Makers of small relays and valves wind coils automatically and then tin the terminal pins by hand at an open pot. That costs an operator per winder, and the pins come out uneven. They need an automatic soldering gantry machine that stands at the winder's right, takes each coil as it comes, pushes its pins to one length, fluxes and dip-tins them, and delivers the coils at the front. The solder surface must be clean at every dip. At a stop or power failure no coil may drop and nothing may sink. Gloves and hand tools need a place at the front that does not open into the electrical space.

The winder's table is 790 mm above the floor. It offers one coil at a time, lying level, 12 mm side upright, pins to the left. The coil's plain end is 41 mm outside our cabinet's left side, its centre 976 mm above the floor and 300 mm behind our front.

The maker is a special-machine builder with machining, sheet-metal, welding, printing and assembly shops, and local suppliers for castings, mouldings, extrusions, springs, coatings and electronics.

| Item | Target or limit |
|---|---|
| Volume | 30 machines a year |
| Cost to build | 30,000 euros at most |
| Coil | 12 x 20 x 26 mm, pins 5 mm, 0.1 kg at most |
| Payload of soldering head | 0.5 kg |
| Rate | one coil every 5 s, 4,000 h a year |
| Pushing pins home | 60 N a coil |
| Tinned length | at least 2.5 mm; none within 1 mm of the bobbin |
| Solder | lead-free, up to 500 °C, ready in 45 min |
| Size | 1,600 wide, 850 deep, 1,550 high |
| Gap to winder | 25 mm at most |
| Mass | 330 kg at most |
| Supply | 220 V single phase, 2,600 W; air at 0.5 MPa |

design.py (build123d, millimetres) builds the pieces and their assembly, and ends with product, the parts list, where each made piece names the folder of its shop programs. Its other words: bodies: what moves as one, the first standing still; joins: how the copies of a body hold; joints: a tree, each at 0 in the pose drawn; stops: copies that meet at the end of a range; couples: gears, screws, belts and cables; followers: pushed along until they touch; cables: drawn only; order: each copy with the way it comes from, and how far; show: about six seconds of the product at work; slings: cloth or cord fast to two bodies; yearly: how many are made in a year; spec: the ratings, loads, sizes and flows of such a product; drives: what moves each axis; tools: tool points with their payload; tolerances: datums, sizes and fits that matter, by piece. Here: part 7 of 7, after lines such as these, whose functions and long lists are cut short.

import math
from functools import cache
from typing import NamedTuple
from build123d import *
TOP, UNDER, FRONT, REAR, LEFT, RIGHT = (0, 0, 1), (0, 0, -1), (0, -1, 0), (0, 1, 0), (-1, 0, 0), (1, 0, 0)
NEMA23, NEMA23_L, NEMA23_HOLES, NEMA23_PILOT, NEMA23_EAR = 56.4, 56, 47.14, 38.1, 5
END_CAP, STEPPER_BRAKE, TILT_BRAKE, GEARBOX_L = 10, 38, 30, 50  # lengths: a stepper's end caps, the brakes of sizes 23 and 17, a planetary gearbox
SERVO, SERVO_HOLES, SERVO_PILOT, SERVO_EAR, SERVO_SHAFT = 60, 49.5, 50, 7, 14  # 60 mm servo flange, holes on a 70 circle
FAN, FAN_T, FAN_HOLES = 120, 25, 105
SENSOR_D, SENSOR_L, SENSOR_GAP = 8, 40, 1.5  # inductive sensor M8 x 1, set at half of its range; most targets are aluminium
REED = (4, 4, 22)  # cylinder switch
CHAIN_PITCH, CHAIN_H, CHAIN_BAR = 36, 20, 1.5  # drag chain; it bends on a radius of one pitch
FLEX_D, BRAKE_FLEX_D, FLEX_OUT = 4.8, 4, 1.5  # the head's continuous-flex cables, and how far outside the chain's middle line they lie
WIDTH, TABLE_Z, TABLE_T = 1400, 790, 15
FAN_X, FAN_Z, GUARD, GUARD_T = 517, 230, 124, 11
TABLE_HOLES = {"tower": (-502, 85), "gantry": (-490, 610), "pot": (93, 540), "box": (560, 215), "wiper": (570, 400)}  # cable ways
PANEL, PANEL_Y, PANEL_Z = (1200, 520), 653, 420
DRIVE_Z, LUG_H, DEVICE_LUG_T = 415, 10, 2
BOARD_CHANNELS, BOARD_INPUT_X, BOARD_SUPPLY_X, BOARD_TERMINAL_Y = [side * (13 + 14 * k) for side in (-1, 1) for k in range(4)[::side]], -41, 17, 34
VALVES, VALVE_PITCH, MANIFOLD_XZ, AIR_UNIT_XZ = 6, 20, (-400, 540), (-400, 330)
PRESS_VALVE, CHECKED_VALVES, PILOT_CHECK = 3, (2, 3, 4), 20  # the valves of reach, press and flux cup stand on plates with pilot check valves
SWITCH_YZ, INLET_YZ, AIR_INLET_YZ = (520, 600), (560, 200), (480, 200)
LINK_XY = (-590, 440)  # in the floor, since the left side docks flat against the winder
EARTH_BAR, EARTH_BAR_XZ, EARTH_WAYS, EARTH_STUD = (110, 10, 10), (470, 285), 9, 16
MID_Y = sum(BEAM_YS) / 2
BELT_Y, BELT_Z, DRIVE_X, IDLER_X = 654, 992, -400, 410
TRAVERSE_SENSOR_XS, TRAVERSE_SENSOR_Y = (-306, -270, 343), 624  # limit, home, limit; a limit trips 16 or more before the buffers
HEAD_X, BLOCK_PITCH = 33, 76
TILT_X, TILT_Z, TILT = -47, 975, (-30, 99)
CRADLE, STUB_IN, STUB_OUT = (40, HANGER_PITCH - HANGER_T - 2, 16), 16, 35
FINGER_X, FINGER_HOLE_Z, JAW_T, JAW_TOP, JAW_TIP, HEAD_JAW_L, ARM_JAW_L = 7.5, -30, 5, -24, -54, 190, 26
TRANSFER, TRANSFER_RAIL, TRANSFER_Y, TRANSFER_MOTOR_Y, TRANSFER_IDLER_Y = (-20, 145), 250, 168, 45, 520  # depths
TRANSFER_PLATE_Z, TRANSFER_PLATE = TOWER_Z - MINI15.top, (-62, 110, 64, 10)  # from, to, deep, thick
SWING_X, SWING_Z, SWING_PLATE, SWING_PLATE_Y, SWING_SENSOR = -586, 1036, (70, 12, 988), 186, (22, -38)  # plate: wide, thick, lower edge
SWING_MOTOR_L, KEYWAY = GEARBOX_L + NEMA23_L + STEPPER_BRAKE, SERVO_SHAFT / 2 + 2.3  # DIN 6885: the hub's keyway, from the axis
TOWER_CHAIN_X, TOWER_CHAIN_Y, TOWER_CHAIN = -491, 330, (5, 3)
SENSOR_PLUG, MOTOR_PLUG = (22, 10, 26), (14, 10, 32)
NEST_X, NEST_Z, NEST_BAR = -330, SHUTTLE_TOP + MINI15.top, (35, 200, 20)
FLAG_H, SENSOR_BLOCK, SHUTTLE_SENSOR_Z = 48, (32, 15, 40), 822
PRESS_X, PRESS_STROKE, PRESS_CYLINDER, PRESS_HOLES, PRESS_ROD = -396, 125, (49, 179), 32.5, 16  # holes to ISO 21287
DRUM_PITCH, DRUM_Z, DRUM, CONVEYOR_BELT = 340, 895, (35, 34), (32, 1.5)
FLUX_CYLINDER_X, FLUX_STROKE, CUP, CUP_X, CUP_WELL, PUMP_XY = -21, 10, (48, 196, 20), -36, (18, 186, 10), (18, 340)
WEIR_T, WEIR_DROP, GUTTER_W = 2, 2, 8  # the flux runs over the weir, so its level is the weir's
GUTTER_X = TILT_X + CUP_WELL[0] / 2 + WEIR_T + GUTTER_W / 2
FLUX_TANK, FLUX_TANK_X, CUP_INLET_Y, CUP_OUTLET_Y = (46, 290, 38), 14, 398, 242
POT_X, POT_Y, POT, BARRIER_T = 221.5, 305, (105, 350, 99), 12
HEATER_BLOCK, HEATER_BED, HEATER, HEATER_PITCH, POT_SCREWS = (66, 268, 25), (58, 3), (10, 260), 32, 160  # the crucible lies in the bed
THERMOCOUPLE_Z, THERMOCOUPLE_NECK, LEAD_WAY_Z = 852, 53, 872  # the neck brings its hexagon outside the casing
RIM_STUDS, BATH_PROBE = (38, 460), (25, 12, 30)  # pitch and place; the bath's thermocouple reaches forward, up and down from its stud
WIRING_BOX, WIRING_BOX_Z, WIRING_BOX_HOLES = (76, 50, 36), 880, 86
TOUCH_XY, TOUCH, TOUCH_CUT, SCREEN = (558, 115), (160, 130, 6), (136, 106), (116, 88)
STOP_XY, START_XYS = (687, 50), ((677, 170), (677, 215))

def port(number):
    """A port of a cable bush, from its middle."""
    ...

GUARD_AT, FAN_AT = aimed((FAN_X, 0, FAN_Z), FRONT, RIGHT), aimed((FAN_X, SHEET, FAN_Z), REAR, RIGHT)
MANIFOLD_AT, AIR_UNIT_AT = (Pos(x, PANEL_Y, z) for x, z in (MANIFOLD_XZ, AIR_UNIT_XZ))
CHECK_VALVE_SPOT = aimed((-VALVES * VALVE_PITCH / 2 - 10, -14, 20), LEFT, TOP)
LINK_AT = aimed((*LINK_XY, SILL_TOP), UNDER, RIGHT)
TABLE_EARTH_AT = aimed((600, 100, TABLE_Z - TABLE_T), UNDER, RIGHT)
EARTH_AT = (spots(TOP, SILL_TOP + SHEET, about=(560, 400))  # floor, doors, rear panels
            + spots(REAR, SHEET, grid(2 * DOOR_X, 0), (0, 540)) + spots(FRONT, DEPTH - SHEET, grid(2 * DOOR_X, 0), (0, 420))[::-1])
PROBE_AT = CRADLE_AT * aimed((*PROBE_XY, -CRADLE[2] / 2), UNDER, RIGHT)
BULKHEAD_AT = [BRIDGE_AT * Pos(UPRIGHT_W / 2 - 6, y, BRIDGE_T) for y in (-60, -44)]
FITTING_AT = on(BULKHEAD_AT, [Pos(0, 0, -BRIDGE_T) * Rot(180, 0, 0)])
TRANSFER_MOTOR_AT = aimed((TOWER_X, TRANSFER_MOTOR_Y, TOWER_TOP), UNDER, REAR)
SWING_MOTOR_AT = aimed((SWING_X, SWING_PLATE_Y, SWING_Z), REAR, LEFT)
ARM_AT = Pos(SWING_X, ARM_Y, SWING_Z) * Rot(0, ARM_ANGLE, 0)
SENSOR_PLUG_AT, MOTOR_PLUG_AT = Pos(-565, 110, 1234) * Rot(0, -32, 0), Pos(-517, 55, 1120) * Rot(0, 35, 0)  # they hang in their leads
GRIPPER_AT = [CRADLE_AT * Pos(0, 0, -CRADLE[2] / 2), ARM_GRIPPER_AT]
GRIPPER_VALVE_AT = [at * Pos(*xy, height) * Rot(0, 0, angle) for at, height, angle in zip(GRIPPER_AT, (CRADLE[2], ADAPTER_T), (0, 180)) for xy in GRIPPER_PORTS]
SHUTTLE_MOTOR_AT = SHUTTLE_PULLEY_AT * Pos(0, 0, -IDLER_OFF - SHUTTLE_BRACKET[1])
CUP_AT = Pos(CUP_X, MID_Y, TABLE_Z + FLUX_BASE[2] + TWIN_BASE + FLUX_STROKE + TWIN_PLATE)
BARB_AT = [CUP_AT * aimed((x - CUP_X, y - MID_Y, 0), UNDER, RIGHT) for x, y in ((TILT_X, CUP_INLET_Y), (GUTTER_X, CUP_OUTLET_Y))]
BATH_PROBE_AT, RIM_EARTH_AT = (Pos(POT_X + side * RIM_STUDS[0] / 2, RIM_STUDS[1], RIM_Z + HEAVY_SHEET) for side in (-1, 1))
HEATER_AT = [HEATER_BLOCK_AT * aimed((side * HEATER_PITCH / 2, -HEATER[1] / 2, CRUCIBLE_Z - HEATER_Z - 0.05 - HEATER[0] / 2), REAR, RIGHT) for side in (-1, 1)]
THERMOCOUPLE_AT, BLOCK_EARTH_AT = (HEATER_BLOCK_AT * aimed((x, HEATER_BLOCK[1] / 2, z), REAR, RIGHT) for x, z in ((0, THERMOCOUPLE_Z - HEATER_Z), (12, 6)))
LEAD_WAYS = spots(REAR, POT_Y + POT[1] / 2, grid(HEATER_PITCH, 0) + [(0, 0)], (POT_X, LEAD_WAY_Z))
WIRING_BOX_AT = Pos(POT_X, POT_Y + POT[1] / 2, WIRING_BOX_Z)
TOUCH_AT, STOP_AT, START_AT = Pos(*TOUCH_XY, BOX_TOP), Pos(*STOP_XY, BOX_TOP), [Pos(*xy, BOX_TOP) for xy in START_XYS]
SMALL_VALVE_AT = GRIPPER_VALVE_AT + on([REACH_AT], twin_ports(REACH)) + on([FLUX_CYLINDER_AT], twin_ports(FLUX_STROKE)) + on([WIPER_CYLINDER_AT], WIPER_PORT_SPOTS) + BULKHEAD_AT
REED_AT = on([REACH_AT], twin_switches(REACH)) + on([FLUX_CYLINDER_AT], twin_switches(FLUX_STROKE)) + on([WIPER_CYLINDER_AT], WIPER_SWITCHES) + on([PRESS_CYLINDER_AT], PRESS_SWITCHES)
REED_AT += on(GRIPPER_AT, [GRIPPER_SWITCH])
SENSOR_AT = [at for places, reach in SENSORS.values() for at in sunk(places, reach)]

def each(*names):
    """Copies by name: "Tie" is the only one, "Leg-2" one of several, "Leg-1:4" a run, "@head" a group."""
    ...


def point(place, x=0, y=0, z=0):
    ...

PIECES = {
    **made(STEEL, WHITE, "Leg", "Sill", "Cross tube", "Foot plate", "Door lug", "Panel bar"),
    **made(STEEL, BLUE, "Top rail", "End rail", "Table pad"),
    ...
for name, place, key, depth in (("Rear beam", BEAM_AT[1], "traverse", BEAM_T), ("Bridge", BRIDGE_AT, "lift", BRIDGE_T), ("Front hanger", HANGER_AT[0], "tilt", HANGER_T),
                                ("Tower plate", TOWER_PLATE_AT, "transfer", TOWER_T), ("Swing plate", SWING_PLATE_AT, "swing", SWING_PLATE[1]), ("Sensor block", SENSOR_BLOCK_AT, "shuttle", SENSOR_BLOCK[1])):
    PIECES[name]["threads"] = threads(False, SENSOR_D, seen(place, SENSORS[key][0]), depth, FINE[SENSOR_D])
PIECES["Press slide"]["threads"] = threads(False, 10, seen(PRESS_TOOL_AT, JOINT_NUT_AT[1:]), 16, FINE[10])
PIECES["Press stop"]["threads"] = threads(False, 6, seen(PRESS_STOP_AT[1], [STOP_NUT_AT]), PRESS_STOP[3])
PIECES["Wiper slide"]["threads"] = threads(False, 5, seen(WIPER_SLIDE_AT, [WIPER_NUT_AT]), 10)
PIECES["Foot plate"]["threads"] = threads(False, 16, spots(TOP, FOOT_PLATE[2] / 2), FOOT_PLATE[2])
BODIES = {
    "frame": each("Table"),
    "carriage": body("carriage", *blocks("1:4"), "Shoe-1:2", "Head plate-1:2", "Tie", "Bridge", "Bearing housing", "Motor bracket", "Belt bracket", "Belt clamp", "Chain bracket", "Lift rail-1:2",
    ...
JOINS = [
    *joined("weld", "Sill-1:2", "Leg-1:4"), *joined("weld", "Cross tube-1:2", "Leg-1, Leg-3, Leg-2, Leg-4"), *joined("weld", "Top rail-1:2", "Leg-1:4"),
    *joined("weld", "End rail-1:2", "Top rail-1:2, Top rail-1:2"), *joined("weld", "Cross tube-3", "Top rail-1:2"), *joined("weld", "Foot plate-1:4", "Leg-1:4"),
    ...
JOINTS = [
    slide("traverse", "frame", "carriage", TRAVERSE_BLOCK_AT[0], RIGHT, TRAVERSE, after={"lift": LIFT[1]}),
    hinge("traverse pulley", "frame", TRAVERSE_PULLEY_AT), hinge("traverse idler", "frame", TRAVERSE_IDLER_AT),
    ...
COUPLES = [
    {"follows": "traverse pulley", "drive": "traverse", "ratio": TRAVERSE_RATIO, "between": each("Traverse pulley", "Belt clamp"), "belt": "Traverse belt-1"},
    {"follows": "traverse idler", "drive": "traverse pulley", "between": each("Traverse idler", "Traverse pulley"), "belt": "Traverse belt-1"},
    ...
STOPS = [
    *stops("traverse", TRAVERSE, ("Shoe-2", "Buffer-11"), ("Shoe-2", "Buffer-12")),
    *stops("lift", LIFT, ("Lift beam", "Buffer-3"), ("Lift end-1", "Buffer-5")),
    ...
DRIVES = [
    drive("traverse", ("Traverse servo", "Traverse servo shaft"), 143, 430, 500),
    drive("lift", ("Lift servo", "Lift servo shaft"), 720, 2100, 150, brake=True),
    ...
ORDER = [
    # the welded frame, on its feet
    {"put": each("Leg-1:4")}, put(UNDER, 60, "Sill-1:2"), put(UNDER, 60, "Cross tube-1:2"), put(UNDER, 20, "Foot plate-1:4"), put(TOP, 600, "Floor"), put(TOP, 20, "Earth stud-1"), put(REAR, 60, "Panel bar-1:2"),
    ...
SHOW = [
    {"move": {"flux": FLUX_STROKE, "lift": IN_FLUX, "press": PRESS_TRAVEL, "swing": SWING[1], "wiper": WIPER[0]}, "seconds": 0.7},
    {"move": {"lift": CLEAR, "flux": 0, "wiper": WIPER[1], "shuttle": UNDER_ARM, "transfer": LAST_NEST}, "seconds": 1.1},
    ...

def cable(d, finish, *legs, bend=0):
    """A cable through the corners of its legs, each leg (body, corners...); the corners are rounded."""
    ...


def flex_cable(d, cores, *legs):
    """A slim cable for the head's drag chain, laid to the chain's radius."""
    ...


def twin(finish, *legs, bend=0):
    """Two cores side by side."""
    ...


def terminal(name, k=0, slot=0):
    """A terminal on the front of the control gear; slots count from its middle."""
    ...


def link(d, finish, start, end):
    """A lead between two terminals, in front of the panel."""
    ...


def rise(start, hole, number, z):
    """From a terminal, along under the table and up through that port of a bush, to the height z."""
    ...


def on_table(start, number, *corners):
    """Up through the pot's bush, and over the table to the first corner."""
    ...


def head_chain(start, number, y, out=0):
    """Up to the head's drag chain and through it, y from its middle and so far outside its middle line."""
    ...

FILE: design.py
def tower_chain(start, number, x, layer=0):
    """Up the front post and through the tower's drag chain, x from its middle and so far inside its middle line."""
    low, high = TRANSFER_PLATE_Z + CHAIN_H / 2 + layer, TRANSFER_PLATE_Z + CHAIN_H / 2 + 2 * CHAIN_PITCH - layer
    turn, x = TOWER_CHAIN_Y + 32 - layer, TOWER_CHAIN_X + x
    return [rise(start, "tower", number, 1050), ("frame", (x, 65, high), (x, turn, high), (x, turn, low)), ("transfer carriage", (x, 112, low))]


def earth(slot, *corners):
    """A wire from the earth bar."""
    start = terminal("Earth", 0, slot)
    return cable(3, EARTH, ("frame", start, (start[0], 600 - 4 * slot, start[2]), *corners))


def in_arm(*corners):
    return [point(ARM_AT, *corner) for corner in corners]


def plc(slot):
    return terminal("PLC", 0, slot)


BLACK_CABLE, GREY_CABLE, EARTH, BLUE_TUBE, BLACK_TUBE, RED_TUBE = "black rubber", "#b9b9bd plastic", "#8fb31d plastic", "#3f86e0 plastic", "black plastic", "#9a2f20 plastic"
BRAIDED, GLASS_FIBRE, HOT_EARTH = "#c9b29b plastic", "white glass fibre", "#8fb31d glass fibre"
INSIDE_RIGHT = WIDTH / 2 - 10
CABLES = [
    # supply and control
    cable(8, BLACK_CABLE, ("frame", (INSIDE_RIGHT, *INLET_YZ), (600, *INLET_YZ), (600, SWITCH_YZ[0], SWITCH_YZ[1] - 8), (WIDTH / 2 - 47, SWITCH_YZ[0], SWITCH_YZ[1] - 8))),
    cable(6, BLACK_CABLE, ("frame", (WIDTH / 2 - 47, SWITCH_YZ[0], SWITCH_YZ[1] + 10), (590, SWITCH_YZ[0], SWITCH_YZ[1] + 10), (530, SWITCH_YZ[0], 632), terminal("Earth leakage breaker", 0, 1))),
    earth(8, (640, *INLET_YZ), (INSIDE_RIGHT, *INLET_YZ)),
    earth(4, point(EARTH_AT[0], z=120), point(EARTH_AT[0], z=EARTH_STUD)),
    earth(3, point(TABLE_EARTH_AT, z=480), point(TABLE_EARTH_AT, z=7)),
    *[earth(1 + k, (at.position.X, 300, 260), (at.position.X, 110, 260), point(at, z=110), point(at, z=EARTH_STUD)) for k, at in enumerate(EARTH_AT[1:3])],
    *[earth(6 + k, (620 + 10 * k, 600, 300), (620 + 10 * k, PANEL_Y + 12, 300), point(at, z=32), point(at, z=EARTH_STUD)) for k, at in enumerate(EARTH_AT[3:])],
    link(3, EARTH, terminal("Earth", 0, 5), terminal("Strip", 0, 6)),
    *[link(4, BLACK_CABLE, terminal("Earth leakage breaker", 0, -1), terminal("Circuit breaker", k, 1)) for k in (0, 1)],
    *[link(4, BLACK_CABLE, terminal("Circuit breaker", k, -1), terminal("Contactor", k, 1)) for k in (0, 1)],
    link(4, BLACK_CABLE, terminal("Earth leakage breaker", 0, -2), terminal("Control supply", 0, 3)),
    *[link(5, BLACK_CABLE, terminal("Contactor", 0, -1 - k), terminal("Servo drive", k, 4)) for k in (0, 1)],
    link(4, BLACK_CABLE, terminal("Contactor", 0, -3), terminal("Stepper supply", 0, 3)),
    link(4, BLACK_CABLE, terminal("Contactor", 1, -1), terminal("Solid state relay", 0, 2)),
    *[link(4, BLACK_CABLE, terminal("Stepper supply", 0, -1 - k), terminal("Stepper drive", k, -3)) for k in range(4)],
    link(4, BLACK_CABLE, terminal("Control supply", 0, -3), terminal("Strip", 0, -8)),
    *[link(4, GREY_CABLE, terminal("Strip", 0, slot), end) for slot, end in enumerate((terminal("Level relay", 0, -1), plc(-1), terminal("Temperature controller", 0, -1), terminal("Safety relay", 0, -1),
                                                                                  terminal("Thermal cutout", 0, -1)), -7)],
    link(3, GREY_CABLE, terminal("Safety relay", 0, 1), terminal("Contactor", 0, 4)),

    link(3, GREY_CABLE, terminal("Safety relay", 0, 2), terminal("Thermal cutout", 0, 2)), link(3, GREY_CABLE, terminal("Thermal cutout", 0, -2), terminal("Contactor", 1, 4)),
    link(3, GREY_CABLE, terminal("Safety relay", 0, -2), (AIR_UNIT_XZ[0] + 30, PANEL_Y - 50, AIR_UNIT_XZ[1])), link(4, GREY_CABLE, terminal("Safety relay", 0, -3), terminal("Board", -1, BOARD_SUPPLY_X)),
    link(3, GREY_CABLE, terminal("Safety relay", 0, 4), terminal("Contactor", 0, 6)), link(3, GREY_CABLE, terminal("Contactor", 0, 7), terminal("Contactor", 1, 6)),
    link(3, GREY_CABLE, terminal("Contactor", 1, 7), terminal("Safety relay", 0, -4)),
    *[link(3, GREY_CABLE, terminal(name, 0, slot), plc(20 + k)) for k, (name, slot) in enumerate((("Safety relay", -5), ("Temperature controller", 3), ("Thermal cutout", 3), ("Level relay", -2)))],
    link(3, GREY_CABLE, terminal("Temperature controller", 0, -2), terminal("Solid state relay", 0, 0)),
    *[link(4, GREY_CABLE, plc(-2 - k), terminal("Servo drive", k, 2)) for k in (0, 1)],
    *[link(3, GREY_CABLE, plc(-4 - k), terminal("Stepper drive", k, 3)) for k in range(4)],
    link(5, GREY_CABLE, plc(-9), terminal("Board", -1, BOARD_INPUT_X)),
    *[link(4, GREY_CABLE, terminal("Board", 1, BOARD_CHANNELS[k]), terminal("Valve", k, 3)) for k in range(VALVES)],
    cable(5, GREY_CABLE, ("frame", plc(-11), (plc(-11)[0], 500, plc(-11)[2]), (40, LINK_XY[1], 220), point(LINK_AT, z=-80), point(LINK_AT, z=-10))),
    cable(4, BLACK_CABLE, ("frame", terminal("Control supply", 0, -4), (terminal("Control supply", 0, -4)[0], 540, DRIVE_Z - 48), (420, 450, 150), (FAN_X, 100, 150), (FAN_X, 80, FAN_Z), point(FAN_AT, z=FAN_T))),
    cable(8, BLUE_TUBE, ("frame", (INSIDE_RIGHT, *AIR_INLET_YZ), (-540, *AIR_INLET_YZ), (-540, PANEL_Y - 28, AIR_UNIT_XZ[1]), (AIR_UNIT_XZ[0] - 58, PANEL_Y - 28, AIR_UNIT_XZ[1]))),
    cable(8, BLUE_TUBE, ("frame", (AIR_UNIT_XZ[0] + 58, PANEL_Y - 28, AIR_UNIT_XZ[1]), (-270, PANEL_Y - 28, AIR_UNIT_XZ[1]), (-270, PANEL_Y - 14, MANIFOLD_XZ[1]), (MANIFOLD_XZ[0] + 70, PANEL_Y - 14, MANIFOLD_XZ[1]))),
    cable(4, BLUE_TUBE, ("frame", point(AIR_UNIT_AT, 0, -28, 20), point(AIR_UNIT_AT, 0, -28, 110), (-550, PANEL_Y - 14, AIR_UNIT_XZ[1] + 110),
                         point(MANIFOLD_AT * CHECK_VALVE_SPOT, z=80), point(MANIFOLD_AT * CHECK_VALVE_SPOT, z=20))),
    # gantry and head
    *[cable(d, BLACK_CABLE, rise(terminal("Servo drive", 0, slot), "gantry", number, z), ("frame", (-465, BELT_Y, z), (DRIVE_X - SERVO / 2, BELT_Y, z)))
      for d, slot, number, z in ((6, -2, 18, 895), (5, -4, 7, 850))],
    *[cable(3, BLACK_CABLE, *on_table(start, 11 - k, (-60, 640 + 4 * k, 794), (-357, 640 + 4 * k, 794), (-357, 640 + 4 * k, 915), (x, TRAVERSE_SENSOR_Y, 915), point(SENSOR_AT[k], z=SENSOR_L)))
      for k, (start, x) in enumerate(zip((terminal("Servo drive", 0, 0), plc(2)), TRAVERSE_SENSOR_XS))],
    cable(3, BLACK_CABLE, *on_table(terminal("Servo drive", 0, 1), 9, (TRAVERSE_SENSOR_XS[2], TRAVERSE_SENSOR_Y, 795), point(SENSOR_AT[2], z=SENSOR_L))),
    flex_cable(FLEX_D, "4 G 0.34 mm2, shielded", *head_chain(terminal("Servo drive", 1, -2), 10, 23.5, FLEX_OUT),
               ("carriage", (-48, 680, 1215), (HEAD_X + 6, 640, 1235), (HEAD_X + 6, 440, 1235), (HEAD_X + 6, 410, 1308), (HEAD_X + 6, MID_Y + 42, 1308))),
    flex_cable(BRAKE_FLEX_D, "2 x 0.25 mm2", *head_chain(terminal("Servo drive", 1, 0), 9, 16.5, FLEX_OUT),
               ("carriage", (-46, 673, 1212), (HEAD_X, 636, 1233), (HEAD_X, 440, 1233), (HEAD_X, 410, 1308), (HEAD_X, MID_Y + 42, 1308))),
    flex_cable(FLEX_D, "2 x 2 x 0.14 mm2, shielded", *head_chain(terminal("Servo drive", 1, -4), 11, 9.5, FLEX_OUT),
               ("carriage", (-42, 666, 1208), (HEAD_X - 6, 632, 1228), (HEAD_X - 6, 470, 1228), (HEAD_X, 410, 1373), (HEAD_X, MID_Y + 30, 1373))),
    flex_cable(FLEX_D, "6 x 0.25 mm2", *head_chain(terminal("Stepper drive", 0, -1), 12, 2.5, FLEX_OUT),
               ("carriage", (-40, 640, 1160), (-25, 560, 1160)), ("lift slide", (-45, 400, 1150), (-45, 410, 1026), (-11, 410, 1026))),
    cable(2.5, BLACK_CABLE, *head_chain(plc(4), 13, -3.5), ("carriage", (-36, 656, 1205), (22, 620, 1240), (22, 580, 1240), point(SENSOR_AT[3], z=SENSOR_L)), bend=33),
    cable(3, BLACK_CABLE, *head_chain(plc(5), 14, -7), ("carriage", (-34, 635, 1165), (-18, 560, 1168)), ("lift slide", (-20, 400, 1165), (-20, 400, 1085), (-20, 130, 1085), (-30, 130, TILT_Z), point(SENSOR_AT[4], z=SENSOR_L)), bend=33),
    cable(2, BLACK_CABLE, *head_chain(terminal("Level relay", 0, 1), 3, -10.2), ("carriage", (-37, 632, 1162), (-22, 560, 1173)), ("lift slide", (-24, 400, 1168), (-24, 400, 1088), (-24, 214, 1088), (-70, 214, 1050)),
          ("cradle", point(PROBE_AT, z=-45), point(PROBE_AT, z=-CRADLE[2])), bend=33),
    *twin(BLACK_CABLE, *head_chain(plc(1), 2, -13), ("carriage", (-41, 630, 1158), (-29, 560, 1166)), ("lift slide", (-52, 380, 1155), (-55, 346, 1065)),
          ("cradle", point(REED_AT[8], 45, 0, 42), point(REED_AT[8], z=42), point(REED_AT[8], z=REED[2] / 2)), bend=33),
    *[cable(4, RED_TUBE, *head_chain(terminal("Valve", 0, 2 * k - 1), 4 - 4 * k, -19 - 4.8 * k),
            ("carriage", (-38, 643 - 5 * k, 1202), (52 + 5 * k, 625, 1215), (52 + 5 * k, 420, 1215), (70 + 4 * k, 370, 1272), (104, at.position.Y, 1250), (104, at.position.Y, 1204), point(at, 14, 0, 6.75)), bend=33)
      for k, at in enumerate(BULKHEAD_AT)],
    *[cable(4, RED_TUBE, ("carriage", point(fitting, z=14), (fitting.position.X, fitting.position.Y, 1140)), ("lift slide", (-8, fitting.position.Y, 1125), (-55, at.position.Y, 1065)),
            ("cradle", (-12, at.position.Y, 1022), (-12, at.position.Y, 990), point(at, 14, 0, 6.75))) for fitting, at in zip(FITTING_AT, GRIPPER_VALVE_AT)],
    # tower
    cable(5, BLACK_CABLE, rise(terminal("Stepper drive", 1, -1), "tower", 16, 1020), ("frame", point(MOTOR_PLUG_AT, z=-36), point(MOTOR_PLUG_AT, z=-MOTOR_PLUG[2] / 2))),
    cable(5, BRAIDED, ("frame", point(MOTOR_PLUG_AT, z=MOTOR_PLUG[2] / 2), point(MOTOR_PLUG_AT, z=34), (-502, TRANSFER_MOTOR_Y, 1209), point(TRANSFER_MOTOR_AT, 0, NEMA23 / 2 + 5, 7 - NEMA23_L))),
    cable(4, BRAIDED, rise(plc(6), "tower", 17, 1172), ("frame", point(SENSOR_PLUG_AT, z=-55), point(SENSOR_PLUG_AT, z=-SENSOR_PLUG[2] / 2))),
    cable(5, GREY_CABLE, ("frame", point(SENSOR_PLUG_AT, z=SENSOR_PLUG[2] / 2), point(SENSOR_PLUG_AT, z=40), (-640, 110, 1245), (-632, 112, 1180), (-577, 124, 1200), point(SENSOR_AT[5], z=SENSOR_L)), bend=30),
    cable(5, BLACK_CABLE, *tower_chain(terminal("Stepper drive", 2, -1), 14, -13),
          ("transfer carriage", (-510, 108, 1098), (SWING_X, 87, 1100), point(SWING_MOTOR_AT, 0, NEMA23 / 2 + 5, STEPPER_BRAKE + 7 - SWING_MOTOR_L)), bend=33),
    cable(3, BLACK_CABLE, *tower_chain(plc(7), 13, -8.5), ("transfer carriage", (-512, 112, 1010), (SWING_X + SWING_SENSOR[0], 125, SWING_Z + SWING_SENSOR[1]), point(SENSOR_AT[6], z=SENSOR_L)), bend=33),
    *[cable(4, finish, *tower_chain(terminal("Valve", 2, 2 * k - 1), 4 + k, -4, 4.2 * k - 1.2), ("transfer carriage", (-490 - 4 * k, 112, 1070), (-458, 200, 1095 - 5 * k)),
            ("arm", *in_arm((70, 45, 95), (32, 60, 50), (32.25, 60, z)), point(SMALL_VALVE_AT[4 + k], 14, 0, 6.75)), bend=33) for k, (finish, z) in enumerate(((BLUE_TUBE, 12), (BLACK_TUBE, -36)))],
    *[cable(4, finish, *tower_chain(terminal("Valve", 1, 2 * k - 1), 6 * k, 0.5, 4.2 * k - 1.2), ("transfer carriage", (-480 - 4 * k, 112, 1065), (-454, 205, 1085 - 5 * k)),
            ("arm", *in_arm((76, 50, 95), (55, 75, 40))), ("reach slide", *in_arm((0, 75, 0), (5, y, -61.25)), point(SMALL_VALVE_AT[2 + k], 14, 0, 6.75)), bend=33)
      for k, (finish, y) in enumerate(((BLACK_TUBE, 43), (BLUE_TUBE, 59)))],
    *[core for k, number in enumerate((18, 7)) for core in twin(GREY_CABLE, *tower_chain(plc(8 + k), number, 6 + 3.5 * k), ("transfer carriage", (-472, 112, 1075), (-453, 190, 1100)),
                                                                ("arm", *in_arm((92, 30, 90)), point(REED_AT[k], -14), point(REED_AT[k], -2)), bend=33)],
    *twin(GREY_CABLE, *tower_chain(plc(3), 1, 13), ("transfer carriage", (-468, 112, 1072), (-453, 195, 1092)), ("arm", *in_arm((90, 40, 88), (100, 77, 30))),
          ("reach slide", point(REED_AT[9], 45, 0, 42), point(REED_AT[9], z=42), point(REED_AT[9], z=REED[2] / 2)), bend=33),
    # shuttle and press
    cable(5, BLACK_CABLE, rise(terminal("Stepper drive", 3, -1), "gantry", 15, 860), ("frame", (-583, 593, 860), (-583, 470, 885), (-660, 425, 885), point(SHUTTLE_MOTOR_AT, 0, NEMA23 / 2 + 5, 7 - NEMA23_L))),
    cable(3, BLACK_CABLE, rise(plc(10), "tower", 9, SHUTTLE_SENSOR_Z), ("frame", (-420, 282, SHUTTLE_SENSOR_Z), (NEST_X, 282, SHUTTLE_SENSOR_Z), point(SENSOR_AT[7], z=SENSOR_L))),
    cable(6, BLUE_TUBE, rise(terminal("Valve", PRESS_VALVE, -1), "gantry", 16, 900),
          ("frame", (-490, 540, 1000), (-380, 530, 1000), (-338, 480, 1100), (-350, 400, 1200), (-385, 385, 1290), (PRESS_X + 35, MID_Y, 1280), (PRESS_X + 35, MID_Y, 1232)), bend=60),
    cable(6, BLACK_TUBE, rise(terminal("Valve", PRESS_VALVE, 1), "gantry", 17, 900),
          ("frame", (-482, 548, 1010), (-388, 538, 1010), (-350, 480, 1110), (-385, 380, 1240), (PRESS_X + 35, MID_Y, 1315), (PRESS_X + 35, MID_Y, 1349)), bend=60),
    *[core for k in (0, 1) for core in twin(BLACK_CABLE, rise(plc(11 + k), "gantry", 5 + k, 900),
                                            ("frame", (-495, 535, 1050 + 4 * k), (-415, 525, 1060 + 4 * k), (-410, 375, 1130), point(REED_AT[6 + k], 0, 22), point(REED_AT[6 + k], 0, 2)))],
    # conveyor, flux station, pot and wiper
    cable(4, BLACK_CABLE, *on_table(terminal("Board", 1, BOARD_CHANNELS[-2]), 12, (-55, 549, 796), (-55, 175, 800), (-105, 175, 830), (-105, 175, DRUM_Z), (-105, 138, DRUM_Z))),
    cable(4, BLACK_CABLE, *on_table(terminal("Board", 1, BOARD_CHANNELS[-1]), 13, (60, PUMP_XY[1], 825), (PUMP_XY[0] + 15, PUMP_XY[1], 825))),
    *[cable(4, finish, *on_table(terminal("Valve", 4, 2 * k - 1), 15 + k, (64 + 5 * k, 292.25, z), point(SMALL_VALVE_AT[6 + k], 14, 0, 6.75))) for k, (finish, z) in enumerate(((BLUE_TUBE, 816), (BLACK_TUBE, 834)))],
    *[core for k, number in enumerate((14, 4)) for core in twin(BLACK_CABLE, *on_table(plc(13 + k), number, (46, 412, 812 + 8 * k), point(REED_AT[2 + k], -70), point(REED_AT[2 + k], -2)))],
    cable(4, BLUE_TUBE, ("frame", (18, 410, 888), (18, 410, 940), (48, 400, 940), (48, 355, 838), (PUMP_XY[0] + 15, 355, 838))),
    cable(4, BLUE_TUBE, ("frame", (10, PUMP_XY[1] + 27, 838), (10, CUP_INLET_Y, 838)), ("flux cup", (TILT_X, CUP_INLET_Y, 838), point(BARB_AT[0], z=9))),
    cable(4, BLUE_TUBE, ("flux cup", point(BARB_AT[1], z=9), (GUTTER_X, CUP_OUTLET_Y, 840)), ("frame", (10, CUP_OUTLET_Y, 840), (10, PUMP_XY[1] - 27, 842))),
    cable(4, BLUE_TUBE, ("frame", (PUMP_XY[0] + 15, 325, 838), (54, 325, 838), (54, 385, 940), (20, 390, 940), (33.4, 394, 905))),
    cable(8, BLACK_CABLE, rise(terminal("Solid state relay", 0, -2), "pot", 18, WIRING_BOX_Z), ("frame", (155, 515, WIRING_BOX_Z), point(WIRING_BOX_AT, -WIRING_BOX[0] / 2, 35)), bend=25),
    cable(3, EARTH, rise(terminal("Earth", 0, 0), "pot", 17, WIRING_BOX_Z + 10), ("frame", (155, 500, WIRING_BOX_Z + 10), point(WIRING_BOX_AT, -WIRING_BOX[0] / 2, 20, 10))),
    *[cable(2.4, GLASS_FIBRE, ("frame", point(heater, x, 0, HEATER[1]), point(heater, x, 0, HEATER[1] + 18), point(lead * Pos(0, 0, -18), x), point(lead, x, 0, WIRING_BOX[1] / 2)), bend=8)
      for heater, lead in zip(HEATER_AT, LEAD_WAYS) for x in (-1.4, 1.4)],
    cable(3, HOT_EARTH, ("frame", point(BLOCK_EARTH_AT, z=7), point(BLOCK_EARTH_AT, -3, 0, 22), point(LEAD_WAYS[2], 6, 0, -22), point(LEAD_WAYS[2], z=-12), point(LEAD_WAYS[2], z=WIRING_BOX[1] / 2)), bend=9),
    cable(3, HOT_EARTH, ("frame", point(RIM_EARTH_AT, z=EARTH_STUD), point(RIM_EARTH_AT, z=28), point(RIM_EARTH_AT, 0, 50, 28), point(WIRING_BOX_AT, RIM_STUDS[0] / 2, 30, WIRING_BOX[2] / 2)), bend=10),
    cable(2, GLASS_FIBRE, *on_table(terminal("Level relay", 0, 2), 1, (POT_X + 48, 550, 815), (POT_X + 48, 505, 915), point(RIM_EARTH_AT, 29, 0, 12), point(RIM_EARTH_AT, 3, 0, 12))),
    cable(2.5, BRAIDED, *on_table(terminal("Temperature controller", 0, 1), 7, (170, 545, 815), (170, 540, 932), point(BATH_PROBE_AT, 0, -11.5, 28), point(BATH_PROBE_AT, 0, -11.5, BATH_PROBE[1] + 4))),
    cable(2.5, BRAIDED, *on_table(terminal("Thermal cutout", 0, 1), 8, (POT_X, 552, 815), point(THERMOCOUPLE_AT, z=100), point(THERMOCOUPLE_AT, z=THERMOCOUPLE_NECK + 16))),
    cable(4, BLACK_TUBE, rise(terminal("Valve", 5, -1), "wiper", 16, 840), ("frame", (578, 290, 850), (594, 280, 900), (556, 297.25, 938), point(SMALL_VALVE_AT[8], 14, 0, 6.75)), bend=40),
    cable(4, BLUE_TUBE, rise(terminal("Valve", 5, 1), "wiper", 17, 840), ("frame", (580, 297, 858), (618, 297.25, 895), (612, 297.25, 938), point(SMALL_VALVE_AT[9], 14, 0, 6.75)), bend=40),
    *[core for k, number in enumerate((12, 8)) for core in twin(GREY_CABLE, rise(plc(15 + k), "wiper", number, 850),
                                                                ("frame", (540 + 90 * k, 385, 905), point(REED_AT[4 + k], 0, -30), point(REED_AT[4 + k], 0, -2)), bend=30)],
    # operator box
    cable(5, GREY_CABLE, rise(plc(17), "box", 13, 848), ("frame", (TABLE_HOLES["box"][0] + port(13)[0], TOUCH_XY[1] + TOUCH_CUT[1] / 2 - 0.5, 848))),
    cable(5, BLACK_CABLE, rise(terminal("Safety relay", 0, 3), "box", 17, 822), ("frame", (640, STOP_XY[1], 825), point(STOP_AT, -10, 0, -41))),
    *[cable(3, GREY_CABLE, rise(start, "box", 7 + k, 828), ("frame", point(at, -40, 0, -38), point(at, -5, 0, -38))) for k, (start, at) in enumerate(zip((plc(18), terminal("Safety relay", 0, 5)), START_AT))],
]

product = {
    "name": "Automatic soldering gantry machine",
    "yearly": 30,
    "pieces": PIECES,
    "bodies": BODIES,
    "joins": JOINS,
    "joints": JOINTS,
    "couples": COUPLES,
    "stops": STOPS,
    "followers": [{"joint": "blade", "between": each("Wiper blade", "Crucible"), "toward": -1}],
    "slings": [["Head drag chain-1", "frame", "carriage"], ["Tower drag chain-1", "frame", "transfer carriage"]],  # they roll on their trays and are never taut
    "drives": DRIVES,
    "tools": [{"on": "Gripper-1", "at": point(GRIPPER_AT[0], z=JAW_TIP), "payload_kg": 0.5}, {"on": "Gripper-2", "at": point(GRIPPER_AT[1], z=JAW_TIP), "payload_kg": 0.1}],
    "cables": CABLES,
    "order": ORDER,
    "show": SHOW,
    "spec": {
        "size": [1448, None, 1382],
        "grams": 290000,
        "volts": 220,
        "watts": 2600,
        "hot": {"Heater-1": 580, "Heater-2": 580},  # with the bath at its highest setting, 500 C
        "loads": [{"on": "Nest bar-1", "newtons": 400, "way": list(UNDER)}],
        "flows": [{"of": "flux", "bar": 0.3, "in": point(BARB_AT[0], z=10), "out": point(CUP_AT, TILT_X - CUP_X, 0, CUP[2] - WEIR_DROP), "bore": 1.5},
                  {"of": "flux", "bar": 0.3, "in": point(BARB_AT[1], z=10), "out": point(CUP_AT, GUTTER_X - CUP_X, 0, CUP[2] - WEIR_DROP), "bore": 1.5}],  # feed and return
    },
    "tolerances": {"together": [["Table", "Gantry foot"]]},  # the table's dowel holes are reamed through the feet, which serve as the jig
}
